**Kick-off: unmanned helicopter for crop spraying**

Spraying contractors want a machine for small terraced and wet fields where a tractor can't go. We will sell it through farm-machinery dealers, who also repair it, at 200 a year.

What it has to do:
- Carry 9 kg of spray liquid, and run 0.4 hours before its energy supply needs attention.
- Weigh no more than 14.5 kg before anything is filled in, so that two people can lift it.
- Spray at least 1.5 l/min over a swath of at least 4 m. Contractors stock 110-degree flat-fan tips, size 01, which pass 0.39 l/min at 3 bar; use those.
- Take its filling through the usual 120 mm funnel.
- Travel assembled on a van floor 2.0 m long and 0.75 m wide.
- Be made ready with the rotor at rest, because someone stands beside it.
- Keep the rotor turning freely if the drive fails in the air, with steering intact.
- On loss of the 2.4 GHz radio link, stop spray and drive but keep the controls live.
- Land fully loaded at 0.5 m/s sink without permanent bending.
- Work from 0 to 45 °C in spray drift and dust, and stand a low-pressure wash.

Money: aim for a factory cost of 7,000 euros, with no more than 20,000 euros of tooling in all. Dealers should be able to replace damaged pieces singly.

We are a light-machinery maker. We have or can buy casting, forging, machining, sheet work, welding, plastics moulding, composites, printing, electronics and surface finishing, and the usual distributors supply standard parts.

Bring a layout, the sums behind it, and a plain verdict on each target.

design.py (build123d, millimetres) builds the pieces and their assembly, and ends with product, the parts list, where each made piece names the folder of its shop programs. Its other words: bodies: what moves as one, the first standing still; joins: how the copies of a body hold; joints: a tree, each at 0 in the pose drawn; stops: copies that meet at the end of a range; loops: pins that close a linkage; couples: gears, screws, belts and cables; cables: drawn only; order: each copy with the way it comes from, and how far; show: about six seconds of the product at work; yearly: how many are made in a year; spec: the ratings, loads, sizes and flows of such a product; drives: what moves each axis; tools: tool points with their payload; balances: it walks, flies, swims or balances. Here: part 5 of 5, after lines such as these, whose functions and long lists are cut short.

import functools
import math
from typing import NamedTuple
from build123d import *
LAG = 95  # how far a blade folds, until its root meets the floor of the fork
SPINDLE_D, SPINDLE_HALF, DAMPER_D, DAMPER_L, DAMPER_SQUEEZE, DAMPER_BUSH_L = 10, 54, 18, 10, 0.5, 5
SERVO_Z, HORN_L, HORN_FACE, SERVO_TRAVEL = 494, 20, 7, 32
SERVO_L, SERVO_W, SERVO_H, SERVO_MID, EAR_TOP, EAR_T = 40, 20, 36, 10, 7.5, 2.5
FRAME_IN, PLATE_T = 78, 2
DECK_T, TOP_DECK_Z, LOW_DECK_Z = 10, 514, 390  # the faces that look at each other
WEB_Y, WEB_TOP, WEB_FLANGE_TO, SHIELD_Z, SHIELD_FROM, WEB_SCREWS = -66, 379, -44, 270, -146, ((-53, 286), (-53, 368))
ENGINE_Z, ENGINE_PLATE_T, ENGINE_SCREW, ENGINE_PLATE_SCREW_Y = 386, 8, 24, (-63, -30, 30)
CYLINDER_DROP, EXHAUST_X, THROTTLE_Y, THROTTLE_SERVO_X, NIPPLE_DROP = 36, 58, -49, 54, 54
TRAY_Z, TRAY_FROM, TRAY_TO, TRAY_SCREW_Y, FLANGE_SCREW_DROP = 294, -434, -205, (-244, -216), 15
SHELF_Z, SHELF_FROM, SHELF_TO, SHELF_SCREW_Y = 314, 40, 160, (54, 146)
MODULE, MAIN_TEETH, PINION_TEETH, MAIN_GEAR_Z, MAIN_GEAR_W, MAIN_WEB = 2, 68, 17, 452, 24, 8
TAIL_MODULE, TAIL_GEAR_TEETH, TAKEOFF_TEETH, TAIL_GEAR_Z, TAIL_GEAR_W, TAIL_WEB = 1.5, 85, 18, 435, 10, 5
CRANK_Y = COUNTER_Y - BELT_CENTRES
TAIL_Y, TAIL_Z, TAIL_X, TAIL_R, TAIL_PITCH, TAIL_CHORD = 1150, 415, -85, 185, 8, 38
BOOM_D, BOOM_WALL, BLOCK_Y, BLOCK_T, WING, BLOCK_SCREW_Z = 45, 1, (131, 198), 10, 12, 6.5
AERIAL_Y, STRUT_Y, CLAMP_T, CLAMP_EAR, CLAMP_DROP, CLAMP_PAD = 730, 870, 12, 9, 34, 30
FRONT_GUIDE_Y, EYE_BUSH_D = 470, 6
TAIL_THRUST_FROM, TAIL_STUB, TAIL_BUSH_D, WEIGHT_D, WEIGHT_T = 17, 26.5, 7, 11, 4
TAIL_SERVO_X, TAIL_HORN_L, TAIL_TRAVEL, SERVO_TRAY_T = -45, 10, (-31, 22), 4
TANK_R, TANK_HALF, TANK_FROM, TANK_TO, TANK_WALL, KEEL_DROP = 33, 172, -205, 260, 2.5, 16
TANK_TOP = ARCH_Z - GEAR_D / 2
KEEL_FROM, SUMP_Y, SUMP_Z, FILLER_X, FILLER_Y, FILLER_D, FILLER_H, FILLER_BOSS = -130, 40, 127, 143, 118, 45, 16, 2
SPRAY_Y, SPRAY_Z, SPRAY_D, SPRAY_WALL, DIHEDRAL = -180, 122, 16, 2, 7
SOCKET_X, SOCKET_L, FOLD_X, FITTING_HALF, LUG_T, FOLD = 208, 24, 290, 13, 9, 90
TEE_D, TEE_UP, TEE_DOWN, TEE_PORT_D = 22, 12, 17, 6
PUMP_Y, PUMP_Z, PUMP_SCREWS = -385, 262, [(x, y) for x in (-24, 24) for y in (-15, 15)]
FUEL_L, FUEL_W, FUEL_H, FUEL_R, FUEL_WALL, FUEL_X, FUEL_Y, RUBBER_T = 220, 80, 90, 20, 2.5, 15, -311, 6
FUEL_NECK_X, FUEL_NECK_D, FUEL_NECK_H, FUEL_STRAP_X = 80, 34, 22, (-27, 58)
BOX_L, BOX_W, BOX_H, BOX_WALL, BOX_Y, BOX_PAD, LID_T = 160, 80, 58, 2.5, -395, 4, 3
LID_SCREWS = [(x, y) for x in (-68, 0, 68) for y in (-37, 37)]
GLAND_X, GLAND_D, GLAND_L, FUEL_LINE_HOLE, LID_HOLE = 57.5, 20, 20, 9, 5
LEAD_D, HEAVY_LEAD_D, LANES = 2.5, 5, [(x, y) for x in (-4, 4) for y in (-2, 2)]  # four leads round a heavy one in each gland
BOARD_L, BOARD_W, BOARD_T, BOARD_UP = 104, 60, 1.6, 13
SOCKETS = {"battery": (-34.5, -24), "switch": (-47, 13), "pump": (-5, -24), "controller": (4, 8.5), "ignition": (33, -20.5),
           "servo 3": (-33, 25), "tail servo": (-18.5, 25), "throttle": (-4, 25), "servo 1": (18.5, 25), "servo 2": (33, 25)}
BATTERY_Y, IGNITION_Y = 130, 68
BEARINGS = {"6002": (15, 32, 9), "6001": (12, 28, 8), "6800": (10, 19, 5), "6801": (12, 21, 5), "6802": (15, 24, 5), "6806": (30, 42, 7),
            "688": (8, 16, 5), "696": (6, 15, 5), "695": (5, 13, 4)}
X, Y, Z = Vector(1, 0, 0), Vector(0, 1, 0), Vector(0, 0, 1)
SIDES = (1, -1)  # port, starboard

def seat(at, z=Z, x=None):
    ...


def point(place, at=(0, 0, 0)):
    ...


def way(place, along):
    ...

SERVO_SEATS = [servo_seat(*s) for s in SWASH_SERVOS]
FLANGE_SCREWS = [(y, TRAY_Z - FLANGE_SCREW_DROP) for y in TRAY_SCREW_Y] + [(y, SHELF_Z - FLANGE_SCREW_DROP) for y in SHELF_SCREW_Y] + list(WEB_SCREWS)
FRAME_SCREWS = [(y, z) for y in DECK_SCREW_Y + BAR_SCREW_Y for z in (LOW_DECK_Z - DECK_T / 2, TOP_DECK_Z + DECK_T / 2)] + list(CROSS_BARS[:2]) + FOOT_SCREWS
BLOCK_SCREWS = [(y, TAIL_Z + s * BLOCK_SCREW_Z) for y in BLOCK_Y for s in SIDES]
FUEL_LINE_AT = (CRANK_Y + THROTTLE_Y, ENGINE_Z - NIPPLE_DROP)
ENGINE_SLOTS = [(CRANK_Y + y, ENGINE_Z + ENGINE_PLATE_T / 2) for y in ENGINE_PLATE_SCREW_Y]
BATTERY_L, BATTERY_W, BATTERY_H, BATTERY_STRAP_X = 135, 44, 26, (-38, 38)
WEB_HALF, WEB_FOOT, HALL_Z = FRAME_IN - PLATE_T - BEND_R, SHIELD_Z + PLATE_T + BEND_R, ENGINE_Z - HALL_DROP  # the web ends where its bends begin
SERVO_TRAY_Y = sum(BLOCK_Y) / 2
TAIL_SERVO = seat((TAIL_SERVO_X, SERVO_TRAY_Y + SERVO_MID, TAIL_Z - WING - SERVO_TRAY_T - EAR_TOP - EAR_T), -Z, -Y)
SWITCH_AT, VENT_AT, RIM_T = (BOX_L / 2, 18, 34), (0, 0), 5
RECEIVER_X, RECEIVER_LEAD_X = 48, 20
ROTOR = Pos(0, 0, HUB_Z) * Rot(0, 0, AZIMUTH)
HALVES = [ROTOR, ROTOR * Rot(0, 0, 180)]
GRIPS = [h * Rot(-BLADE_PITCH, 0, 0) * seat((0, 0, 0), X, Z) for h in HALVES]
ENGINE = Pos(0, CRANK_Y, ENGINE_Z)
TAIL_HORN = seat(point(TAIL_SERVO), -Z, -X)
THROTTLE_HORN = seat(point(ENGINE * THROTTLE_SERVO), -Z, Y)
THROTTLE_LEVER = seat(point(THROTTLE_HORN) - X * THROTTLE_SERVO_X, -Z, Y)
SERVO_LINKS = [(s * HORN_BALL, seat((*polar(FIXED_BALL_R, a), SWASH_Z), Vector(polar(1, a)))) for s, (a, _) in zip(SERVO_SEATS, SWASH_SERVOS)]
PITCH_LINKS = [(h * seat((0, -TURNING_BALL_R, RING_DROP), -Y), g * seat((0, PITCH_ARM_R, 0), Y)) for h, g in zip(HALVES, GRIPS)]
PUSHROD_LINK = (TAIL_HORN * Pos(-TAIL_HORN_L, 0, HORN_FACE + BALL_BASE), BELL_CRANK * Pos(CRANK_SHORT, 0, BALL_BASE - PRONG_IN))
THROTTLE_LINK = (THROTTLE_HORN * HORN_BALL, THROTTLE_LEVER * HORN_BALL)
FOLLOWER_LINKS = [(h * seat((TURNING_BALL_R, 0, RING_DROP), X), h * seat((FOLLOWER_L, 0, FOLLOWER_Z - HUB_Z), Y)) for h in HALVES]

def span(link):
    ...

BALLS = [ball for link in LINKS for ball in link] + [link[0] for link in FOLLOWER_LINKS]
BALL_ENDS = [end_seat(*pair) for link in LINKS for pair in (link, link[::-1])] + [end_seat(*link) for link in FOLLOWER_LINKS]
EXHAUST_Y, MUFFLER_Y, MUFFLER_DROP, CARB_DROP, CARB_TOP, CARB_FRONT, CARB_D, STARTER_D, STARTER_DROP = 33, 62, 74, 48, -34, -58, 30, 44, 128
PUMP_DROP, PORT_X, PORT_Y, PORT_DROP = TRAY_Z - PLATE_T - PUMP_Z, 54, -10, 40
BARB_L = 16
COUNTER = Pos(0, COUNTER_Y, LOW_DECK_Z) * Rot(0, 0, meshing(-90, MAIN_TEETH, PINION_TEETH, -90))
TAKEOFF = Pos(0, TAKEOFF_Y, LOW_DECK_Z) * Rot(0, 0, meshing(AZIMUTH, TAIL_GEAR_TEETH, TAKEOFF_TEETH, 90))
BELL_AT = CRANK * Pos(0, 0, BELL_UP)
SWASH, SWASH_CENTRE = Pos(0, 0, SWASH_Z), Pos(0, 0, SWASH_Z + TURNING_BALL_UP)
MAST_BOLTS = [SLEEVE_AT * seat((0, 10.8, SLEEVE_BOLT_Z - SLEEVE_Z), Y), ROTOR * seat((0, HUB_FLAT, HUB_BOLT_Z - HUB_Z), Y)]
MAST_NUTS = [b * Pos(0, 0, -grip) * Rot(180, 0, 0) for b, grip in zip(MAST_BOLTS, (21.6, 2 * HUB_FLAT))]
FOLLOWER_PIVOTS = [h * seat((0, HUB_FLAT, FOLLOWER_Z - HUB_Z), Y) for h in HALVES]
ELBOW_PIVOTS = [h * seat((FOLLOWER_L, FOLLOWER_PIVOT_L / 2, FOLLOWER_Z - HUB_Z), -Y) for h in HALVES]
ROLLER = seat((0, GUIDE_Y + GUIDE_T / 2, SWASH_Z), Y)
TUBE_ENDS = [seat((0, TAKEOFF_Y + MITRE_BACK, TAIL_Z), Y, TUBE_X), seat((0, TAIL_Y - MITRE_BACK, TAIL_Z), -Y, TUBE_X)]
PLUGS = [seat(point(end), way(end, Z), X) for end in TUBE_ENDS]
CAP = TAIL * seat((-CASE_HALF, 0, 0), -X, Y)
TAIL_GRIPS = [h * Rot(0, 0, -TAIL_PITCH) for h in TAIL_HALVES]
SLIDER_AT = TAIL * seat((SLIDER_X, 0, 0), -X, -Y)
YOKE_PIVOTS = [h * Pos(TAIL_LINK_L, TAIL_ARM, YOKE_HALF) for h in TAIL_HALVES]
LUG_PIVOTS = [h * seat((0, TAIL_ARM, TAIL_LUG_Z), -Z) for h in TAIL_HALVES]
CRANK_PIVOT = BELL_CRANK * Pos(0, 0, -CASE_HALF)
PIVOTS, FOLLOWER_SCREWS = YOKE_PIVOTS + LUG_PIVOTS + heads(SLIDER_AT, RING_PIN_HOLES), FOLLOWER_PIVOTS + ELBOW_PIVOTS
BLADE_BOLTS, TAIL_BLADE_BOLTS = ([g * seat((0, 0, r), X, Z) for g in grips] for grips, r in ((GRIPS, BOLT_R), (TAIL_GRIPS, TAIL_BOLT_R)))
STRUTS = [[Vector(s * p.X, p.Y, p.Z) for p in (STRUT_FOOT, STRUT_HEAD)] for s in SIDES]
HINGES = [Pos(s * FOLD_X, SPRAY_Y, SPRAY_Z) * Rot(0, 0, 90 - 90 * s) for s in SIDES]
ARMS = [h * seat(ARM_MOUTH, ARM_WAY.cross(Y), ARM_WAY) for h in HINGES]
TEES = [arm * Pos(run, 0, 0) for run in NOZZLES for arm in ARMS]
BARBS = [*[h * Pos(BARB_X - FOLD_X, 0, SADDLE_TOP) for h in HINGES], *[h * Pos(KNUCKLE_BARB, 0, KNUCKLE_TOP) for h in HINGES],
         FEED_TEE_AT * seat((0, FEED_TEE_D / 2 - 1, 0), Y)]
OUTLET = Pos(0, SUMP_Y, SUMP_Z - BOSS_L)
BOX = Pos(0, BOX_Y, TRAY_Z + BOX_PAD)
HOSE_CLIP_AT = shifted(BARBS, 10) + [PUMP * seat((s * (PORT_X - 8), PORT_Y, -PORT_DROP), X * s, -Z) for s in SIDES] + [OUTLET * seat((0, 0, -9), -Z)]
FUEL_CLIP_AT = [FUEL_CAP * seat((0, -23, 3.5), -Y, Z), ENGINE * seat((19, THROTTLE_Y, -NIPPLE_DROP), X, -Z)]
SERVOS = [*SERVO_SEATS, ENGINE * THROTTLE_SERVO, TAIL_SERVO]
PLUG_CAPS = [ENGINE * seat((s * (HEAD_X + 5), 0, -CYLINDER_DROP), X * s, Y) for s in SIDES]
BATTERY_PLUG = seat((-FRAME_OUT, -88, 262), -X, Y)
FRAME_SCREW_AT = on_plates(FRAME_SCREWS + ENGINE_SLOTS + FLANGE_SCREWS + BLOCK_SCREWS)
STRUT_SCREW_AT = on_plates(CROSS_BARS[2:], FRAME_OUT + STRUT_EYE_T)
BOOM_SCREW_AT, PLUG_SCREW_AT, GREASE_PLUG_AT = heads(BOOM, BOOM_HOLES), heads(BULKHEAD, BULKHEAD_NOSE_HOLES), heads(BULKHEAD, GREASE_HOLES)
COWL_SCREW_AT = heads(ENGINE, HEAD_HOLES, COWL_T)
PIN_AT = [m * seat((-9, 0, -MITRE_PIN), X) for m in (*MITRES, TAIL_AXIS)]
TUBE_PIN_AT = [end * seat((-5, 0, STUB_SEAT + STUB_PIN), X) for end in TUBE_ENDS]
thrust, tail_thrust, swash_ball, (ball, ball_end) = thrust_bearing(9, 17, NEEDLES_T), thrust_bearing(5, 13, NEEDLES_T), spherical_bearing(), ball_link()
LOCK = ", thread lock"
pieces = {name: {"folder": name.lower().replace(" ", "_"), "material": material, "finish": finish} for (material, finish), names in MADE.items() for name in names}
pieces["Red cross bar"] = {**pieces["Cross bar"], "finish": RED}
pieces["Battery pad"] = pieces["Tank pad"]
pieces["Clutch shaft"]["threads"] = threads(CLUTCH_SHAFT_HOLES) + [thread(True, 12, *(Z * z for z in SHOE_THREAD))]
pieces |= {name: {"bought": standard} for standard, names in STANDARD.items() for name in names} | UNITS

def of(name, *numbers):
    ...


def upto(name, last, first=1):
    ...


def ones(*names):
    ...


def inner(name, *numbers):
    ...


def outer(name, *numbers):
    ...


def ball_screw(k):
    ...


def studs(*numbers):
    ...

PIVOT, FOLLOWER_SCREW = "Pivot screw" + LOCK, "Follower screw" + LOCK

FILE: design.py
bodies = {
    "frame": ones("Side plate"),
    # as under power: when the engine stops, the one-way clutch lets the mast run on without gear hub and main gear
    # the head is a stiff one, whose blades flap by bending; the spindle gives 0.4 degrees before it bears on its bushes, which is no joint here
    "rotor": ones("Mast", "Mast sleeve", "Tail drive gear", "One-way clutch", "Gear hub", "Main gear", "Mast spacer", "Sleeve bolt", "Hub bolt", "Rotor hub", "Spindle")
    + upto("Tail gear screw" + LOCK, 4) + upto("Main gear screw" + LOCK, 4) + inner("Mast", 1, 2) + inner("Light", 1, 2, 3, 4) + of(FOLLOWER_SCREW, 1, 2)
    + [c for name in ("Mast nut", "Head damper", "Damper bush", "Head spacer", "Thrust bearing shaft washer", "Spindle cap", "Spindle screw" + LOCK) for c in upto(name, 2)],
    "crank": ones("Crankshaft", "Clutch shaft", "Clutch shoes", "Cooling fan", "Fan wave washer", "Fan washer", "Fan screw" + LOCK) + inner("Bell", 1, 2),
    "bell": ones("Clutch bell", "Clutch liner", "Pulley flange") + outer("Bell", 1, 2) + upto("Flange screw" + LOCK, 3),
    "countershaft": ones("Countershaft", "Large pulley", "Pulley pin") + inner("Countershaft", 1, 2),
    "takeoff": ones("Takeoff shaft", "Takeoff spacer", "Mitre gear", "Gear pin") + inner("Tail drive", 1, 2),
    "torque tube": ones("Torque tube") + upto("Tube stub", 2) + upto("Tube pin", 2) + of("Mitre gear", 2, 3) + of("Gear pin", 2, 3)
    + inner("Tail drive", 3, 4, 5, 6) + inner("Tube", 1, 2) + upto("Tube sleeve", 2),
    "tail rotor": ones("Tail shaft", "Tail mitre gear", "Tail shaft spacer", "Tail hub", "Hub pin") + of("Gear pin", 4) + inner("Tail shaft", 1, 2) + inner("Tail grip", 1, 2, 3, 4)
    + [c for name in ("Tail thrust bearing shaft washer", "Tail thrust collar", "Tail grip washer", "Tail grip screw" + LOCK) for c in upto(name, 2)],
    "swash ball": ones("Swash ball"),
    "turning ring": ones("Swash ball race", "Swash turning ring") + inner("Swash") + studs(7, 9, 15, 16),
    "fixed ring": ones("Swash fixed ring", "Guide pin") + outer("Swash") + studs(2, 4, 6),
    "guide roller": ones("Guide roller"),
    "slider": ones("Slider sleeve", "Slider yoke") + inner("Tail drive", 7, 8) + of(PIVOT, 1, 2),
    "slider ring": ones("Slider ring") + outer("Tail drive", 7, 8) + of(PIVOT, 5, 6),
    "bell crank": ones("Bell crank") + studs(12),
    "tail horn": ones("Tail servo output") + studs(11),
    "pushrod": ones("Pushrod") + of("Ball end", 11, 12),
    "throttle horn": of("Servo output", 4) + studs(13),
    "throttle link": ones("Throttle rod") + of("Ball end", 13, 14),
    "throttle lever": ones("Throttle lever") + studs(14),
}
for k in (1, 2, 3):
    bodies[f"horn {k}"] = of("Servo output", k) + studs(2 * k - 1)
    bodies[f"servo link {k}"] = of("Servo rod", k) + of("Ball end", 2 * k - 1, 2 * k)
for k in (1, 2):
    bodies[f"grip {k}"] = ([f"{name}-{k}" for name in ("Blade grip", "Thrust ring", "Thrust bearing housing washer", "Pitch arm", "Blade bolt", "Blade washer", "Blade nut")]
                           + outer("Light", 2 * k - 1, 2 * k) + of("Pitch arm screw" + LOCK, 2 * k - 1, 2 * k) + studs(6 + 2 * k))
    bodies[f"blade {k}"] = of("Main rotor blade", k)
    bodies[f"pitch link {k}"] = of("Pitch rod", k) + of("Ball end", 5 + 2 * k, 6 + 2 * k)
    bodies[f"follower arm {k}"] = of("Follower arm", k) + of(FOLLOWER_SCREW, 2 + k)
    bodies[f"follower link {k}"] = of("Follower link", k) + of("Ball end", 14 + k)
    # a tail blade can be turned on its bolt against friction, as a main blade can, which is no joint here
    bodies[f"tail grip {k}"] = ([f"{name}-{k}" for name in ("Tail grip", "Tail thrust bearing housing washer", "Tail rotor blade", "Tail blade bolt", "Tail blade washer", "Tail blade nut")]
                                + of("Tail blade bush", k, k + 2) + outer("Tail grip", 2 * k - 1, 2 * k) + of(PIVOT, 2 + k))
    bodies[f"tail link {k}"] = of("Tail link", k)
    bodies[f"spray arm {k}"] = [f"{name}-{k}" for name in ("Arm knuckle", "Arm tube", "Nozzle tee", "End tee")] + of("Nozzle", k, k + 2) + of("Hose barb", k + 2) + of("Hose clip", k + 2)

joins = [[a, b, how] for how, pairs in {
    "press": [*[(ring, f"Bearing deck-{k}") for k in (1, 2) for name in ("Mast", "Tail drive") for ring in outer(name, k)],
              *zip(outer("Tail drive", 3, 4, 5, 6), of("Boom plug", 1, 1) + of("Tail plug", 1, 1)),
              *zip(outer("Light", 1, 2, 3, 4), of("Blade grip", 1, 1, 2, 2)),
              *zip(outer("Tube", 1, 2), upto("Bearing carrier", 2)), *zip(inner("Tube", 1, 2), upto("Tube sleeve", 2)),
              *[(f"Carrier ring-{k}", c) for k in (1, 2) for c in (f"Bearing carrier-{k}", "Tail boom-1")],
              ones("Shaft seal", "Boom bulkhead"), ones("Air filter", "Engine"),
              *zip(outer("Tail grip", 1, 2, 3, 4), of("Tail grip", 1, 1, 2, 2)), *zip(outer("Tail shaft", 1, 2), ones("Tail case", "Case cap")),
              *zip(outer("Bell", 1, 2), of("Clutch bell", 1, 1)),
              *[(ring, shaft + "-1") for name, shaft in (("Countershaft", "Countershaft"), ("Tail drive", "Takeoff shaft"), ("Bell", "Clutch shaft")) for ring in inner(name, 1, 2)],
              *zip(of("Gear pin", 1, 2, 3, 4), ones("Takeoff shaft") + of("Tube stub", 1, 2) + ones("Tail shaft")),
              *zip(of("Tube pin", 1, 2), of("Tube stub", 1, 2)), *zip(of("Stop pin", 1, 2), of("Boom saddle", 1, 2)), *zip(of("Plug cap", 1, 2), of("Engine", 1, 1)),
              ones("Mitre gear", "Takeoff shaft"), ones("Pulley pin", "Countershaft"), ones("Hub pin", "Tail shaft"), ones("Guide pin", "Swash fixed ring"),
              ones("One-way clutch", "Gear hub"), ones("Swash ball race", "Swash turning ring"),
              # these are push fits on ground shafts, and their own balls keep the rings in place
              *zip(inner("Mast", 1, 2), of("Mast", 1, 1)), *zip(inner("Tail shaft", 1, 2), of("Tail shaft", 1, 1))],
    "snap": [*zip(upto("Box isolator", 4), of("Nose tray") * 4), ones("Lid grommet", "Box lid"), ones("Fuel line grommet", "Side plate"),
             ones("Bulkhead grommet", "Frame bulkhead"), ones("Main switch", "Electronics box")],
    "glue": [ones("Clutch liner", "Clutch bell"), ones("Feed tee", "Centre tube"), ones("Tank pad", "Nose tray"), ones("Battery pad", "Battery shelf"),
             *zip(of("Tube stub", 1, 2), of("Torque tube", 1, 1)), *zip(of("Boom saddle", 1, 2), of("Centre tube", 1, 1)),
             *zip(upto("Strut end", 4), of("Tail strut", 1, 1, 2, 2)),
             *zip(upto("Eye bush", 8), upto("Strut end", 4) + of("Pushrod guide", 1, 1) + of("Front pushrod guide", 1, 1)),
             *[(f"{name}-{k}", f"Arm tube-{k}") for k in (1, 2) for name in ("Arm knuckle", "Nozzle tee", "End tee")],
             *zip(upto("Tube sleeve", 2), of("Torque tube", 1, 1)), ones("Box vent", "Electronics box"),
             # with retaining compound
             ones("Swash bearing inner ring", "Swash turning ring"), ones("Swash bearing outer ring", "Swash fixed ring"), ones("Slider yoke", "Slider sleeve"),
             *zip(outer("Tail drive", 7, 8), of("Slider ring", 1, 1)), (*outer("Countershaft", 2), "Countershaft bar-2"),
             # on double-sided foam tape, which is not drawn
             ones("GPS aerial", "Aerial mount"), ones("Flight controller", "Box lid"), ones("Receiver", "Box lid"), ("Battery plug-1", "Side plate-2")],
    "weld": [(a, b) for a in of("Arch", 1, 2) for b in of("Skid", 1, 2)]  # TIG
    + [ones("Tank neck", "Spray tank"), ones("Tank boss", "Spray tank"), ones("Fuel neck", "Fuel tank")],  # spin welds
    "clamp": [(c, "Tail boom-1") for c in of("Boom block", 1, 2) + of("Boom clamp", 1, 2, 3)] + [(f"Saddle cap-{k}", f"Skid-{k}") for k in (1, 2)],
    # the straps close with a buckle or with hook and loop, and have no knot
    "tie": [(f"{name}-{k}", c) for k in (1, 2) for name, held in (("Tank strap", ones("Spray tank") + of("Arch", k)), ("Fuel tank strap", ones("Fuel tank", "Nose tray")),
                                                                 ("Battery strap", ones("Battery", "Battery shelf"))) for c in held],
}.items() for a, b in pairs]


def joint(name, kind, on, moves, place, **more):
    """About, or along, the z axis of `place`."""
    return {"name": name, "type": kind, "on": on, "moves": moves, "at": list(point(place)), "axis": list(way(place, Z)), **more}


def loop(first, second, place, **more):
    return {"between": [first, second], "at": list(point(place)), "axis": list(way(place, Z)), **more}


joints = [
    joint("main rotor", "hinge", "frame", "rotor", seat((0, 0, TOP_DECK_Z), -Z)),
    joint("countershaft", "hinge", "frame", "countershaft", COUNTER),
    joint("crankshaft", "hinge", "frame", "crank", ENGINE),
    joint("clutch bell", "hinge", "frame", "bell", BELL_AT),
    joint("takeoff", "hinge", "frame", "takeoff", TAKEOFF),
    joint("torque tube", "hinge", "frame", "torque tube", TUBE_ENDS[0]),
    joint("tail rotor", "hinge", "frame", "tail rotor", CAP),
    joint("collective", "slide", "rotor", "swash ball", SWASH_CENTRE),
    joint("cyclic", "ball", "swash ball", "turning ring", SWASH_CENTRE),
    joint("swash bearing", "hinge", "turning ring", "fixed ring", SWASH),
    joint("guide roller", "slide", "fixed ring", "guide roller", ROLLER),  # it also turns on its pin
    joint("tail servo", "hinge", "frame", "tail horn", TAIL_HORN, range=list(TAIL_TRAVEL)),
    joint("pushrod", "ball", "tail horn", "pushrod", PUSHROD_LINK[0]),
    joint("bell crank", "hinge", "frame", "bell crank", CRANK_PIVOT),
    joint("crank fork", "turn-slide", "bell crank", "slider ring", SLIDER_AT * seat((0, 0, 0), X), about=[0, 0, 1]),
    joint("tail slider", "slide", "tail rotor", "slider", SLIDER_AT),
    joint("throttle servo", "hinge", "frame", "throttle horn", THROTTLE_HORN, range=[-35, 35]),
    joint("throttle link", "ball", "throttle horn", "throttle link", THROTTLE_LINK[0]),
    joint("throttle", "hinge", "frame", "throttle lever", THROTTLE_LEVER),
]
loops = [loop("frame", "guide roller", ROLLER, type="slot", along=[0, 0, 1]),
         loop("pushrod", "bell crank", PUSHROD_LINK[1], type="ball"), loop("throttle link", "throttle lever", THROTTLE_LINK[1], type="ball"),
         *[loop("slider", "slider ring", SLIDER_AT * Pos(0, 0, s * BEARINGS["688"][2] / 2)) for s in SIDES]]
# The flight controller mixes the three servos, and keeps the swashplate's tilt to 8 degrees; each range is one servo's alone
for k, (low, high) in enumerate(SERVO_LINKS, 1):
    joints += [joint(f"swash servo {k}", "hinge", "frame", f"horn {k}", seat(point(SERVO_SEATS[k - 1]), Z.cross(way(SERVO_SEATS[k - 1], X))), range=[-SERVO_TRAVEL, SERVO_TRAVEL]),
               joint(f"servo link {k}", "ball", f"horn {k}", f"servo link {k}", low)]
    loops.append(loop(f"servo link {k}", "fixed ring", high, type="ball"))
for i, k in enumerate((1, 2)):
    joints += [joint(f"blade pitch {k}", "hinge", "rotor", f"grip {k}", GRIPS[i] * seat((0, 0, SPINDLE_HALF), -Z)),
               joint(f"blade fold {k}", "hinge", f"grip {k}", f"blade {k}", BLADE_BOLTS[i], range=[-LAG, LAG], holds_by=[f"Blade grip-{k}", f"Main rotor blade-{k}"]),
               joint(f"pitch link {k}", "ball", "turning ring", f"pitch link {k}", PITCH_LINKS[i][0]),
               joint(f"follower arm {k}", "hinge", "rotor", f"follower arm {k}", FOLLOWER_PIVOTS[i]),
               joint(f"follower elbow {k}", "hinge", f"follower arm {k}", f"follower link {k}", ELBOW_PIVOTS[i]),
               joint(f"tail pitch {k}", "hinge", "tail rotor", f"tail grip {k}", TAIL_GRIPS[i] * seat((0, 0, TAIL_THRUST_FROM), -Z)),
               joint(f"tail link {k}", "hinge", "slider", f"tail link {k}", YOKE_PIVOTS[i]),
               joint(f"boom fold {k}", "hinge", "frame", f"spray arm {k}", seat(point(HINGES[i]), Z * SIDES[i]), range=[0, FOLD], holds_by=[f"Friction washer-{k}", f"Arm knuckle-{k}"])]
    loops += [loop(f"pitch link {k}", f"grip {k}", PITCH_LINKS[i][1], type="ball"), loop(f"follower link {k}", "turning ring", FOLLOWER_LINKS[i][0], type="ball"),
              loop(f"tail link {k}", f"tail grip {k}", LUG_PIVOTS[i])]


def put(copies, along, travel=40):
    return {"put": copies, "from": list(Vector(along).normalized()), "travel": travel}


def each(name, places, numbers=None, travel=25):
    """Copies that come along their own z axis; those that come the same way go in one step."""
    ways = {}
    for k in numbers or range(1, len(places) + 1):
        ways.setdefault(tuple(round(v, 4) + 0 for v in way(places[k - 1], Z)), []).append(f"{name}-{k}")
    return [put(copies, along, travel) for along, copies in ways.items()]


def group(name, first, *steps_, along, travel=60):
    return [{"group": name, "steps": [{"put": first}, *steps_]}, put(["@" + name], along, travel)]


def both(name, k):
    return inner(name, k) + outer(name, k)


def ball_end(k):
    return put(of("Ball end", k) + of("Link ball", k), -way(BALL_ENDS[k - 1], X), 15)


def ball_screws(*numbers):
    return [put([ball_screw(k)], way(BALLS[k - 1], Z), 15) for k in numbers]


def link(rod, k, along, travel=30):
    return group(f"link of {rod}", [rod], ball_end(k), ball_end(k + 1), along=along, travel=travel)


def servo_screws(k):
    out, aside = way(SERVOS[k - 1], Z), way(SERVOS[k - 1], Y)  # they pass beside the horn
    return [{"put": of("Servo screw" + LOCK, 4 * k - first, 4 * k - first + 2), "path": [list(out * 8.3), list(aside * s * 6), list(out * 12)]} for first, s in ((3, -1), (2, 1))]


def frame_screws(side, first, last):
    start = len(FRAME_SCREW_AT) // 2 * SIDES.index(side)
    return put(upto("Frame screw" + LOCK, start + last, start + first), X * side, 15)


def grip_steps(k):
    out = way(GRIPS[k - 1], Z)
    return [put(of("Head damper", k), out, 60), put(of("Damper bush", k), out, 60), put(of("Head spacer", k), out, 60),
            *group(f"grip {k}", of("Blade grip", k), put(both("Light", 2 * k - 1), -out, 15), put(of("Pitch arm", k), way(GRIPS[k - 1], Y), 15),
                   put(of("Pitch arm screw" + LOCK, 2 * k - 1, 2 * k), way(GRIPS[k - 1], Y), 15), along=out),
            put(both("Light", 2 * k), out, 60), put(of("Thrust ring", k), out, 60),
            put(of("Thrust bearing housing washer", k) + of("Thrust bearing shaft washer", k), out, 60),
            put(of("Spindle cap", k), out, 60), put(of("Spindle screw" + LOCK, k), out, 60)]


def tail_grip_steps(k):
    out = way(TAIL_GRIPS[k - 1], Z)
    return [*group(f"tail grip {k}", of("Tail grip", k), put(both("Tail grip", 2 * k - 1), -out, 15), along=out, travel=30),
            put(of("Tail thrust bearing housing washer", k) + of("Tail thrust bearing shaft washer", k), out), put(of("Tail thrust collar", k), out),
            put(both("Tail grip", 2 * k), out), put(of("Tail grip washer", k), out), put(of("Tail grip screw" + LOCK, k), out)]


def blade_steps(k, bolt, blade_, family, *bushes):
    up = way(bolt, Z)
    return [put(of(blade_, k), way(bolt, X), 45), *[put([bush_], up * s, 12) for bush_, s in zip(bushes, SIDES)],
            put(of(family + " bolt", k), up, 45), put(of(family + " washer", k), -up, 15), put(of(family + " nut", k), -up, 15)]


def plug_steps(k, name):
    out = -way(PLUGS[k - 1], Z)
    return [*group(name, ones(name), put(both("Tail drive", 2 * k + 1), out, 15), put(both("Tail drive", 2 * k + 2), -out, 55), along=out, travel=80),
            put(of("Mitre gear", k + 1), out, 25), *each("Gear pin", PIN_AT, [k + 1])]


def spray_arm_steps(k):
    out, up = way(ARMS[k - 1], X), way(ARMS[k - 1], Z)
    return [*group(f"spray arm {k}", of("Arm knuckle", k), put(of("Arm tube", k), out, 25), put(of("Nozzle tee", k), out, 580), put(of("End tee", k), out, 25),
                   put(of("Nozzle", k, k + 2), -up, 15), put(of("Hose barb", k + 2), Z, 15), along=Z, travel=30)]


def strut_steps(k):
    foot_, head_ = STRUTS[k - 1]
    return group(f"strut {k}", of("Tail strut", k), put(of("Strut end", 2 * k - 1), foot_ - head_), put(of("Strut end", 2 * k), head_ - foot_),
                 put(of("Eye bush", 2 * k - 1, 2 * k), X, 12), along=X * SIDES[k - 1], travel=20)


def guide_steps(name, bush_, bolt):
    return [*group(name, ones(name), put(of("Eye bush", bush_), X, 12), put(of("Eye bush", bush_ + 1), -X, 20), along=-X, travel=15),
            put(of("Clamp bolt", bolt), X), put(of("Clamp nut", bolt + 2), -X, 12)]


FRONT_SCREWS = len(FRAME_SCREWS + ENGINE_SLOTS + FLANGE_SCREWS)
order = [
    # transmission between the decks
    {"put": ones("Bearing deck")}, *[put(both(name, 1), Z, 20) for name in ("Mast", "Tail drive")],
    *group("takeoff", ones("Boom bulkhead"), put(ones("Shaft seal"), -Z, 45), put(ones("Takeoff shaft"), Z, 135), put(ones("Mitre gear"), -Z, 35), *each("Gear pin", PIN_AT, [1], 32),
           put(ones("Takeoff spacer"), -Z, 12), *each("Grease plug" + LOCK, GREASE_PLUG_AT, travel=12), along=Z, travel=30),
    put(upto("Bulkhead screw" + LOCK, 2), -Z, 20),
    *group("mast gears", ones("Mast sleeve"), put(ones("Tail drive gear"), Z, 60), put(upto("Tail gear screw" + LOCK, 4), Z, 15),
           *group("main gear", ones("Gear hub"), put(ones("One-way clutch"), Z), put(ones("Main gear"), Z), put(upto("Main gear screw" + LOCK, 4), Z, 30), along=Z),
           put(ones("Mast spacer"), Z, 20), along=Z, travel=140),
    *group("top deck", of("Bearing deck", 2), *[put(both(name, 2), -Z, 20) for name in ("Mast", "Tail drive")],
           *[step for k in (1, 2, 3) for step in group(
               f"servo {k}", of("Servo mount", k), put(of("Servo", k) + of("Servo output", k), way(SERVO_SEATS[k - 1], Z)), *servo_screws(k),
               *link(f"Servo rod-{k}", 2 * k - 1, way(SERVO_SEATS[k - 1], Z)), *ball_screws(2 * k - 1), along=-Z, travel=70)],
           put(upto("Mount screw" + LOCK, 6), Z), put(ones("Swash guide"), Z, 20), put(of("Mount screw" + LOCK, 7, 8), -Z), along=Z),
    put(of("Bulkhead screw" + LOCK, 3, 4), Z, 20), put(ones("Mast"), Z, 200), put(ones("Sleeve bolt"), way(MAST_BOLTS[0], Z)), *each("Mast nut", MAST_NUTS, [1], 12),
    # frame and engine
    put(of("Side plate", 2), -X, 30), frame_screws(-1, 1, 4),
    *group("countershaft", ones("Countershaft"), put(ones("Large pulley"), -Z, 50), put(ones("Pulley pin"), way(COUNTER, X), 30),
           put(both("Countershaft", 1), -Z, 15), put(both("Countershaft", 2), Z, 15), along=-Y),
    put(of("Countershaft bar", 2), Z, 20),
    *group("engine", ones("Engine plate"), put(of("Servo", 4) + of("Servo output", 4), -Z), *servo_screws(4),
           put(ones("Engine", "Crankshaft", "Throttle lever"), -Z), put(upto("Engine screw" + LOCK, 4), Z),
           *link("Throttle rod-1", 13, -Y), *ball_screws(13, 14), put(ones("Air filter"), -Y, 25),
           put(ones("Port cowl"), X, 80), put(ones("Starboard cowl"), -X, 80), *each("Cowl screw" + LOCK, COWL_SCREW_AT, travel=20),
           put(ones("Muffler"), Y), put(upto("Muffler screw" + LOCK, 4), Y, 45),
           # the clutch is pressed together on the bench, its shaft standing on the anvil, and is then screwed onto the crankshaft
           *group("clutch", ones("Clutch shaft"), put(both("Bell", 1), Z, 65), *group("bell", ones("Clutch bell"), put(ones("Clutch liner"), Z, 25), along=Z, travel=65),
                  put(both("Bell", 2), Z, 45), put(ones("Pulley flange"), -Z, 15), put(upto("Flange screw" + LOCK, 3), -Z, 15), along=Z, travel=40),
           put(ones("Clutch shoes"), Z), along=X, travel=220),
    {"put": ones("Drive belt"), "in_place": "wound"},  # the closed belt is looped under the countershaft's free end and over the bell
    put(ones("Countershaft bar"), -Z, 15), put(ones("Cooling duct"), Z, 90), put(upto("Duct screw" + LOCK, 4), Z, 70), put(ones("Cooling fan"), Z, 30),
    put(ones("Fan wave washer"), Z), put(ones("Fan washer"), Z), put(ones("Fan screw" + LOCK), Z), put(ones("Fan cover"), Z), put(upto("Cover screw", 4), Z),
    put(ones("Red cross bar") + of("Cross bar", 1, 2) + of("Gear foot", 3, 4) + ones("Nose tray", "Battery shelf", "Frame bulkhead"), X, 30), frame_screws(-1, 5, FRONT_SCREWS),
    put(upto("Tray nut", 12, 7), X, 12), put(ones("Bulkhead grommet"), Y, 15),
    put(ones("Ignition module"), Z, 20), put(upto("Ignition screw" + LOCK, 2), -Z, 15), put(ones("Battery pad"), Z, 20), put(ones("Battery"), Z, 20), {"put": upto("Battery strap", 2), "in_place": "tied"},
    put(ones("Side plate"), X, 50), put(of("Gear foot", 1, 2), -X, 20), frame_screws(1, 1, FRONT_SCREWS), put(upto("Tray nut", 6), -X, 12),
    *each("Plug cap", PLUG_CAPS), put(ones("Battery plug"), -X, 15), put(ones("Fuel line grommet"), X, 15),
    # swashplate and head
    *group("swashplate", ones("Swash turning ring"), put(ones("Swash ball", "Swash ball race"), -Z, 30), put(both("Swash", 1), -Z, 20),
           put(ones("Swash fixed ring"), -Z, 20), put(ones("Guide pin"), Y, 15), put(ones("Guide roller"), Y, 15), along=Z, travel=110),
    *ball_screws(2, 4, 6),
    *group("head", ones("Rotor hub"), put(ones("Spindle"), way(ROTOR, X), 90), *grip_steps(1), *grip_steps(2), along=Z),
    put(ones("Hub bolt"), way(MAST_BOLTS[1], Z)), *each("Mast nut", MAST_NUTS, [2], 12),
    *[step for k, h in enumerate(HALVES, 1) for step in (
        put(of("Follower arm", k), way(h, Y), 25), *each(FOLLOWER_SCREW, FOLLOWER_SCREWS, [k], 22),
        *group(f"follower {k}", of("Follower link", k), ball_end(14 + k), along=way(h, X), travel=25), *each(FOLLOWER_SCREW, FOLLOWER_SCREWS, [2 + k], 22), *ball_screws(14 + k))],
    *[step for k, h in enumerate(HALVES, 1) for step in (*link(f"Pitch rod-{k}", 5 + 2 * k, -way(h, Y)), *ball_screws(5 + 2 * k, 6 + 2 * k))],
    # the tail, as one unit
    *group("tail", ones("Tail boom"), put(of("Boom clamp", 1), Y, 400), put(of("Boom clamp", 2), Y, 260), put(of("Boom clamp", 3), -Y, 380),
           put(of("Boom block", 2), -Y, 100), put(of("Boom block", 1), -Y),
           *group("torque tube", ones("Torque tube"),
                  *[step for k, s in ((1, -1), (2, 1)) for step in (
                      *group(f"carrier {k}", of("Bearing carrier", k), {"put": of("Carrier ring", k), "in_place": "opened"}, put(both("Tube", k), -Y, 15),
                             put(of("Tube sleeve", k), -Y, 15), along=Y * s, travel=350),
                      put(of("Tube stub", k), Y * s), *each("Tube pin", TUBE_PIN_AT, [k], 15))], along=-Y, travel=1050),
           *plug_steps(2, "Tail plug"), *each("Boom screw" + LOCK, BOOM_SCREW_AT, travel=12), *plug_steps(1, "Boom plug"),
           put(upto("Block bolt", 2), X, 30), put(upto("Clamp nut", 2), -X, 12),
           put(ones("Tail servo tray"), -Z, 15), put(upto("Servo tray screw" + LOCK, 4), -Z, 15), put(ones("Tail servo", "Tail servo output"), -Z), *servo_screws(5),
           *guide_steps("Pushrod guide", 5, 1), *guide_steps("Front pushrod guide", 7, 3),
           put(ones("Pushrod"), span(PUSHROD_LINK), 950), ball_end(11), ball_end(12), *ball_screws(11),
           *group("tail case", ones("Tail case"), put(both("Tail shaft", 1), -X, 50), put(ones("Tail fin"), X, 30), put(of("Case screw" + LOCK, 5, 6), X, 15), along=Y),
           put(of("Case screw" + LOCK, 7), Z, 15),
           *group("tail shaft", ones("Tail shaft"), put(ones("Tail mitre gear"), X, 50), *each("Gear pin", PIN_AT, [4]), put(ones("Tail shaft spacer"), X), along=-X, travel=50),
           *group("case cap", ones("Case cap"), put(both("Tail shaft", 2), X, 20), along=-X, travel=90), put(upto("Case screw" + LOCK, 4), -X, 15),
           put(ones("Crank bracket"), -Z, 15), put(of("Case screw" + LOCK, 8) + ones("Bracket screw" + LOCK), -Z, 15),
           *group("slider", ones("Slider ring"), put(both("Tail drive", 7), -X, 20), put(both("Tail drive", 8), -X, 15), put(ones("Slider sleeve"), X, 30), put(ones("Slider yoke"), -X, 25),
                  along=-X, travel=70),
           put(ones("Tail hub"), -X, 25), put(ones("Hub pin"), Y, 20), *tail_grip_steps(1), *tail_grip_steps(2),
           put(of("Tail link", 1), Y, 20), put(of("Tail link", 2), -Y, 12), *each(PIVOT, PIVOTS, range(1, 5), 12),
           put(ones("Bell crank"), -Y, 25), put(ones("Crank screw" + LOCK), Z, 50), *each(PIVOT, PIVOTS, (5, 6), 15), *ball_screws(12),
           put(ones("Aerial mount"), Z, 15), put(upto("Aerial screw" + LOCK, 2), Z, 15), put(ones("GPS aerial"), Z, 15), along=Y, travel=150),
    *[frame_screws(s, FRONT_SCREWS + 1, FRONT_SCREWS + len(BLOCK_SCREWS)) for s in SIDES], *each("Plug screw" + LOCK, PLUG_SCREW_AT, travel=15),
    *strut_steps(1), *strut_steps(2), *each("Strut screw" + LOCK, STRUT_SCREW_AT), put(of("Clamp bolt", 2), X), put(of("Clamp nut", 4), -X, 12),
    # landing gear, nose, tank and spray boom
    *group("landing gear", ones("Skid"), put(of("Arch", 1, 2), Z, 120), put(of("Skid", 2), -Z, 120), put(upto("Arch bush", 4), -Y, 20), along=-Z, travel=30),
    put(upto("Foot bolt", 4), -Y, 35), put(upto("Foot nut", 4), Y, 12),
    put(ones("Spray pump"), -Z, 20), put(upto("Pump screw" + LOCK, 4), Z, 15), put(ones("Tank pad"), Z, 15),
    *group("fuel tank", ones("Fuel tank"), put(ones("Fuel neck"), Z, 15), put(ones("Fuel cap"), Z, 25), along=Z, travel=30), {"put": upto("Fuel tank strap", 2), "in_place": "tied"},
    put(upto("Box isolator", 4), Z, 15), put(upto("Isolator eyelet", 4), -Z, 15),
    *group("box", ones("Electronics box"), put(ones("Box vent"), -Z, 10), put(upto("Cable gland", 2), -Z, 15), put(upto("Gland nut", 2), Z, 60),
           put(ones("Power board"), Z, 60), put(upto("Board screw", 4), Z, 60), put(ones("Main switch"), X, 25), put(ones("Lid gasket"), Z, 10), along=Z, travel=30),
    put(upto("Box screw", 4), -Z, 25),
    *group("lid", ones("Box lid"), put(ones("Lid grommet"), Z, 15), put(ones("Flight controller"), -Z, 15), put(ones("Receiver"), Z, 15), along=Z, travel=30), put(upto("Lid screw", len(LID_SCREWS)), Z, 15),
    *group("spray tank", ones("Spray tank"), put(ones("Tank boss"), -Z, 15), put(ones("Tank outlet"), -Z), put(ones("Tank neck"), Z, 15), put(ones("Tank cap"), Z, 20), along=-Z),
    {"put": upto("Tank strap", 2), "in_place": "tied"},
    *group("centre boom", ones("Centre tube"), put(ones("Feed tee"), X, 260), put(of("Boom saddle", 1), X, 25), put(of("Boom saddle", 2), -X, 25),
           put(upto("Stop pin", 2), Z, 20), put(of("Nozzle", 5), -Z, 15), *each("Hose barb", BARBS, (1, 2, 5), 15), along=Z, travel=8),
    *[{"put": of("Saddle cap", k), "path": [[0, 0, -15], [s * 40, 0, 0]]} for k, s in enumerate(SIDES, 1)], put(upto("Saddle screw" + LOCK, 8), -Z, 25),
    put(upto("Friction washer", 2), Z, 15), *spray_arm_steps(1), *spray_arm_steps(2),
    put(upto("Hinge spring washer", 2), Z, 15), put(upto("Hinge bolt", 2), Z, 35), put(upto("Hinge nut", 2), -Z, 15),
    *each("Hose clip", HOSE_CLIP_AT, travel=12), *each("Fuel line clip", FUEL_CLIP_AT, travel=8),
    # blades
    *[step for k in (1, 2) for step in (*blade_steps(k, BLADE_BOLTS[k - 1], "Main rotor blade", "Blade"),
                                        *blade_steps(k, TAIL_BLADE_BOLTS[k - 1], "Tail rotor blade", "Tail blade", *of("Tail blade bush", k, k + 2)))],
]


def cable(d, finish, corners, r=None):
    """Along straight runs on the frame, with bends of radius r, or as wide as the runs allow."""
    points = [Vector(p) for p in corners]
    runs = [b - a for a, b in zip(points, points[1:])]
    through = [(points[0], runs[0])]
    for k, (before, after) in enumerate(zip(runs, runs[1:])):
        room = min(before.length * (0.48 if k else 0.9), after.length * (0.48 if k < len(runs) - 2 else 0.9))
        back = min(room, r * math.tan(math.radians(before.get_angle(after) / 2))) if r else room
        through += [(points[k + 1] - before.normalized() * back, before), (points[k + 1] + after.normalized() * back, after)]
    through.append((points[-1], runs[-1]))
    return {"d": d, "finish": finish, "through": [["frame", list(p), list(along.normalized())] for p, along in through]}


SOCKET_TOP, ARCH_OVER, LOOM_Z = TRAY_Z + BOX_PAD + BOARD_UP + BOARD_T + 7, TRAY_Z + BOX_PAD + 34, 262


def socket(name, over=ARCH_OVER, aside=0):
    """A lead's last corner, and its plug on the power board."""
    x, y = SOCKETS[name]
    return [(x + aside, BOX_Y + y, over), (x + aside, BOX_Y + y, SOCKET_TOP)]

def lead(run, lane, end, finish="black rubber"):
    """Along `run`, forward under the nose tray, up through a gland at `lane` from its centre, and on to `end`."""
    d = LEAD_D if lane in LANES else HEAVY_LEAD_D
    x, y = math.copysign(GLAND_X, run[-1][0]) + lane[0], BOX_Y + lane[1]
    z = TRAY_Z + BOX_PAD - GLAND_L - 1 - 3.2 * d + min(lane[1], 0) * 1.75  # the leads of the front lanes pass under the others
    return cable(d, finish, [*run, (x, y + 70, z), (x, y, z), (x, y, end[0][2]), *end], 3.2 * d)


def loom(x, y, z=LOOM_Z):
    """Down a side plate and forward, under the muffler's shield."""
    return [(x, y, z), (x, CRANK_Y - 20, z)]


def servo_lead(k, length=14):
    return [point(SERVOS[k], (SERVO_L / 2 + SERVO_MID + u, 0, 4 - SERVO_H)) for u in (0, length)]


def down(run, z):
    return [*run, (run[-1].X, run[-1].Y, z)]


def bridge(k):
    """The hose over an arm's hinge."""
    inboard, outboard, out, arm = point(BARBS[k]), point(BARBS[2 + k]), X * SIDES[k], f"spray arm {k + 1}"
    marks = [("frame", inboard + Z * 8, Z), ("frame", inboard + Z * 30, Z), ("frame", inboard + Z * 62 + out * 12, Z + out),
             (arm, outboard + Z * 56 - out * 12, out - Z), (arm, outboard + Z * 24, -Z), (arm, outboard + Z * 8, -Z)]
    return {"d": 8, "finish": HOSE, "through": [[body, list(p), list(along.normalized())] for body, p, along in marks]}


HOSE, MODULE_Y, MODULE_Z = "#c9a977 rubber", IGNITION_Y - 20, SHELF_Z + 9
TAIL_LEAD_Y, BOOM_TOP, PORT_Z = SERVO_TRAY_Y - 15, TAIL_Z + BOOM_D / 2 + 1.5, TRAY_Z - PLATE_T - PORT_DROP
CONTROLLER_Z, NIPPLE_Z, FUEL_CAP_X = TRAY_Z + BOX_PAD + BOX_H - 10, TRAY_Z + RUBBER_T + FUEL_H + FUEL_NECK_H + 3.5, FUEL_X + FUEL_NECK_X
PLUG_X, PLUG_Y, PLUG_Z = point(BATTERY_PLUG, (0, 0, 4))
STARTER_Z, OVER_CLAMP = ENGINE_Z - STARTER_DROP + 12, TAIL_Z + CLAMP_PAD + 2

# Rails
#   11.1 V, 5 A in flight and 22 A with every servo stalled: battery, XT60 plug, red lead, then fuse (30 A) and two switch transistors on the power board.
#     The main switch carries only their gate current, and they conduct while it is open: a contact that bounces or corrodes cannot cut the supply.
#     Each branch has a fuse of its own, which a fault there blows long before the main one.
#     Three swash servos, throttle servo (3.6 A each at stall) and tail servo (3.1 A): 5 A fuse and a three-core lead each, with the flight controller's pulse.
#     Spray pump (3 A): 5 A fuse, two-core lead, switched by Q1. Ignition module (0.7 A): 2 A fuse, three-core lead with its speed signal, switched by Q2.
#   11.1 V, 40 A for a few seconds: from the XT60 plug on a lead of its own to the engine's starter, which has its relay and a 50 A fuse.
#   5 V, 0.6 A: step-down converter on the power board, behind a 1 A fuse; a diode and a capacitor carry it through while another fuse blows.
#     Flight controller: twelve-core lead. From it, the receiver, the GPS aerial and the starter's relay, each on a lead of its own.
#   The ignition module feeds both spark plugs, and reads the engine's Hall sensor.
#   The stop switch is on the transmitter: it, or a lost signal, opens Q1 and Q2 and leaves the servos live for the landing.
# Each lead is drawn as one strand for all its cores, and without the ties that hold it to the frame
cables = [
    cable(5, "red rubber", [(-BATTERY_L / 2, BATTERY_Y, SHELF_Z + 22), (-88, BATTERY_Y, SHELF_Z + 22), (-88, 20, SHELF_Z + 22), (PLUG_X, -40, PLUG_Z), (PLUG_X, PLUG_Y + 16, PLUG_Z)], 16),
    cable(5, "red rubber", [(PLUG_X, PLUG_Y - 16, PLUG_Z - 4), (PLUG_X, CRANK_Y, PLUG_Z - 18), (-50, CRANK_Y, PLUG_Z - 18), (-38, CRANK_Y, STARTER_Z), (-STARTER_D / 2, CRANK_Y, STARTER_Z)]),
    lead([(0, CRANK_Y - STARTER_D / 2, STARTER_Z), (0, CRANK_Y - 42, STARTER_Z), (-45, CRANK_Y - 58, STARTER_Z + 4)], (4, 2), [(-34, BOX_Y + 2, CONTROLLER_Z)]),
    lead([(PLUG_X, PLUG_Y - 16, PLUG_Z + 3), (PLUG_X, CRANK_Y - 30, PLUG_Z - 4), (-66, CRANK_Y - 70, PLUG_Z - 5)], (0, 0), socket("battery", ARCH_OVER + 10), "red rubber"),
    *[cable(1.5, "red rubber", [point(BOX, Vector(SWITCH_AT) + (-17, s * 3.5, 0)), point(BOX, Vector(SWITCH_AT) + (-50, s * 3.5, -3)), *socket("switch", ARCH_OVER - 3, -s)], 6)
      for s in SIDES],
    lead([*down(servo_lead(0, 16), 470), (66, -50, 410), *loom(66, -50)], (4, -2), socket("servo 1")),
    lead([*down(servo_lead(1), 362), (60, 20, 362), *loom(60, 20)], (4, 2), socket("servo 2")),
    lead([*down(servo_lead(2), 362), (-60, 20, 362), *loom(-60, 20)], (-4, 2), socket("servo 3")),
    lead([*down(servo_lead(3, 45), TRAY_Z + 10), (-40, TRAY_TO + 12, TRAY_Z + 10), (-46, TRAY_TO + 12, TRAY_Z - 13)], (4, -2), socket("throttle")),
    lead([(TAIL_SERVO_X, TAIL_LEAD_Y, z) for z in (point(TAIL_SERVO).Z + SERVO_H, 440)] + [(TAIL_SERVO_X, 102, 440), (TAIL_SERVO_X, 102, 357), (-57, 24, 357), *loom(-57, 24)],
         (-4, -2), socket("tail servo")),
    lead([(10, MODULE_Y, MODULE_Z), (10, 10, MODULE_Z), *loom(54, 10)], (-4, -2), socket("ignition")),
    lead([(0, PUMP_Y + 82, PUMP_Z), (0, PUMP_Y + 110, PUMP_Z), (GLAND_X, PUMP_Y + 110, PUMP_Z - 5)], (0, 0),
         [(30, BOX_Y + SOCKETS["pump"][1], ARCH_OVER + 6), *socket("pump", ARCH_OVER + 6)]),
    lead([(0, AERIAL_Y - 25, TAIL_Z + 39), (0, AERIAL_Y - 42, TAIL_Z + 39), (0, AERIAL_Y - 70, BOOM_TOP),
          *[(0, FRONT_GUIDE_Y + y, z) for y, z in ((45, BOOM_TOP), (15, OVER_CLAMP), (-15, OVER_CLAMP), (-45, BOOM_TOP))],
          (0, 250, BOOM_TOP), (36, 215, BOOM_TOP), (46, 102, BOOM_TOP), (46, 102, 357), (57, 24, 357), *loom(57, 24)], (-4, 2), [(34, BOX_Y + 10, CONTROLLER_Z), (10, BOX_Y + 10, CONTROLLER_Z)]),
    cable(2, "black rubber", [(RECEIVER_X - 21, BOX_Y, CONTROLLER_Z + 21), (RECEIVER_LEAD_X, BOX_Y, CONTROLLER_Z + 21), (RECEIVER_LEAD_X, BOX_Y, CONTROLLER_Z), (10, BOX_Y, CONTROLLER_Z)], 6),
    cable(4, "grey rubber", socket("controller", CONTROLLER_Z - 10)),
    cable(2.5, "black rubber", [(0, CRANK_Y + 36, HALL_Z), (0, WEB_Y + 25, HALL_Z), (-10, 20, HALL_Z), (-10, 20, MODULE_Z), (-10, MODULE_Y, MODULE_Z)], 8),
    *[cable(5, "black rubber", [point(cap_, (22, 0, 10)), point(cap_, (100, 0, 10)), (s * 98, 3, MODULE_Z + 12), (s * 26, 3, MODULE_Z + 5), (s * 26, MODULE_Y, MODULE_Z + 5)], 16)
      for cap_, s in zip(PLUG_CAPS, SIDES)],
    # fuel
    cable(5, "#d9742c rubber", [(FUEL_CAP_X, FUEL_Y - 22, NIPPLE_Z), (FUEL_CAP_X, FUEL_Y - 56, NIPPLE_Z), (FUEL_CAP_X + 22, FUEL_Y - 56, 350), (FUEL_CAP_X + 4, FUEL_Y - 56, 284),
                                (FUEL_CAP_X + 8, CRANK_Y + THROTTLE_Y, 284), (FUEL_CAP_X + 8, *FUEL_LINE_AT), (18, *FUEL_LINE_AT)]),
    # liquid: sump to pump, pump to boom, and over both hinges
    cable(8, HOSE, [point(OUTLET, (0, 0, -7)), (0, SUMP_Y, 20), (-85, -120, 20), (-135, -290, 170), (-125, PUMP_Y + PORT_Y, PORT_Z), (10 - PORT_X, PUMP_Y + PORT_Y, PORT_Z)]),
    cable(8, HOSE, [(PORT_X - 10, PUMP_Y + PORT_Y, PORT_Z), (105, PUMP_Y + PORT_Y, PORT_Z), (140, -300, 175), (112, -225, 140), (92, -150, 138), (70, -85, SPRAY_Z), (0, -85, SPRAY_Z),
                    point(BARBS[4], (0, 0, 8))]),
    bridge(0), bridge(1),
]
ROTOR_RPM, PAYLOAD = 1450, 9


def flying(rotor, swash, tail, throttle):
    """A step of the show."""
    return {"main rotor": rotor, **{f"swash servo {k}": angle for k, angle in enumerate(swash, 1)}, "tail servo": tail, "throttle servo": throttle}


product = {
    "name": "Crop-spraying unmanned helicopter",
    "yearly": 200,
    "balances": True,
    "pieces": pieces,
    "bodies": bodies,
    "joins": joins,
    "joints": joints,
    "loops": loops,
    "stops": [{"joint": f"boom fold {k}", "at": at, "between": [f"Arm knuckle-{k}", f"Stop pin-{k}"]} for k in (1, 2) for at in (0, FOLD)],
    "couples": [
        {"follows": "countershaft", "drive": "main rotor", "ratio": MAIN_TEETH / PINION_TEETH, "between": ones("Countershaft", "Main gear")},
        {"follows": "clutch bell", "drive": "countershaft", "between": ones("Clutch bell", "Large pulley"), "belt": "Drive belt-1"},
        # the centrifugal clutch, engaged: its shoes drive the bell on the same axis, and let go at idle
        {"follows": "crankshaft", "drive": "clutch bell", "ratio": 1, "between": ones("Clutch shoes", "Clutch liner"), "friction": True},
        {"follows": "takeoff", "drive": "main rotor", "ratio": TAIL_GEAR_TEETH / TAKEOFF_TEETH, "between": ones("Takeoff shaft", "Tail drive gear")},
        {"follows": "torque tube", "drive": "takeoff", "ratio": 1, "between": of("Mitre gear", 2, 1)},
        {"follows": "tail rotor", "drive": "torque tube", "ratio": 1, "between": ["Tail mitre gear-1", "Mitre gear-3"]},
    ],
    "drives": [
        {"joint": "main rotor", "by": ones("Engine", "Crankshaft"), "rated": 33, "peak": 36, "speed": ROTOR_RPM * 6},  # a hover at full load asks 16 N m
        *[{"joint": f"swash servo {k}", "by": of("Servo", k) + of("Servo output", k), "rated": 1.2, "peak": 3.5, "speed": 500} for k in (1, 2, 3)],
        {"joint": "throttle servo", "by": of("Servo", 4) + of("Servo output", 4), "rated": 1.2, "peak": 3.5, "speed": 500},
        {"joint": "tail servo", "by": ones("Tail servo", "Tail servo output"), "rated": 0.5, "peak": 1.5, "speed": 1000},
    ],
    "tools": [{"on": "Spray tank-1", "at": [0, SUMP_Y, TANK_TOP - TANK_R], "payload_kg": PAYLOAD}],
    "cables": cables,
    "order": order,
    "show": [
        {"move": flying(180, (0, 0, 0), 0, 30), "seconds": 1},
        {"move": flying(540, (16, 16, 16), 15, 30), "seconds": 1.2, "steady": True},
        {"move": flying(900, (-10, 14, 14), 8, 20), "seconds": 1.2, "steady": True},
        {"move": flying(1260, (6, 20, -8), -18, 20), "seconds": 1.2, "steady": True},
        {"move": flying(1440, (-14, -14, -14), 0, -30), "seconds": 1},
        {"move": {**flying(1440, (0, 0, 0), 0, -30), "boom fold 1": FOLD, "boom fold 2": FOLD}, "seconds": 1.2},
    ],
    "spec": {
        "grams": 14500,
        # volts and watts are the battery's; petrol drives the rotors
        "volts": 11.1, "watts": 60, "run_hours": 0.4, "use": "aircraft, outdoor", "celsius": [0, 45],
        "loads": [{"joint": "main rotor", "newton_metres": 33}, {"joint": "tail rotor", "newton_metres": 1}],
        "flows": [{"of": "water", "bar": 2.5, "in": list(point(BARBS[4], (0, 0, BARB_L - 2))), "out": list(point(BARBS[k], (0, 0, BARB_L - 2))), "bore": 3} for k in (0, 1)]
        + [{"of": "water", "bar": 2.5, "in": list(point(BARBS[2 + k], (0, 0, BARB_L - 2))), "out": list(point(TEES[2 + k], (0, 0, -TEE_DOWN - 8))), "bore": 3} for k in (0, 1)],
    },
}
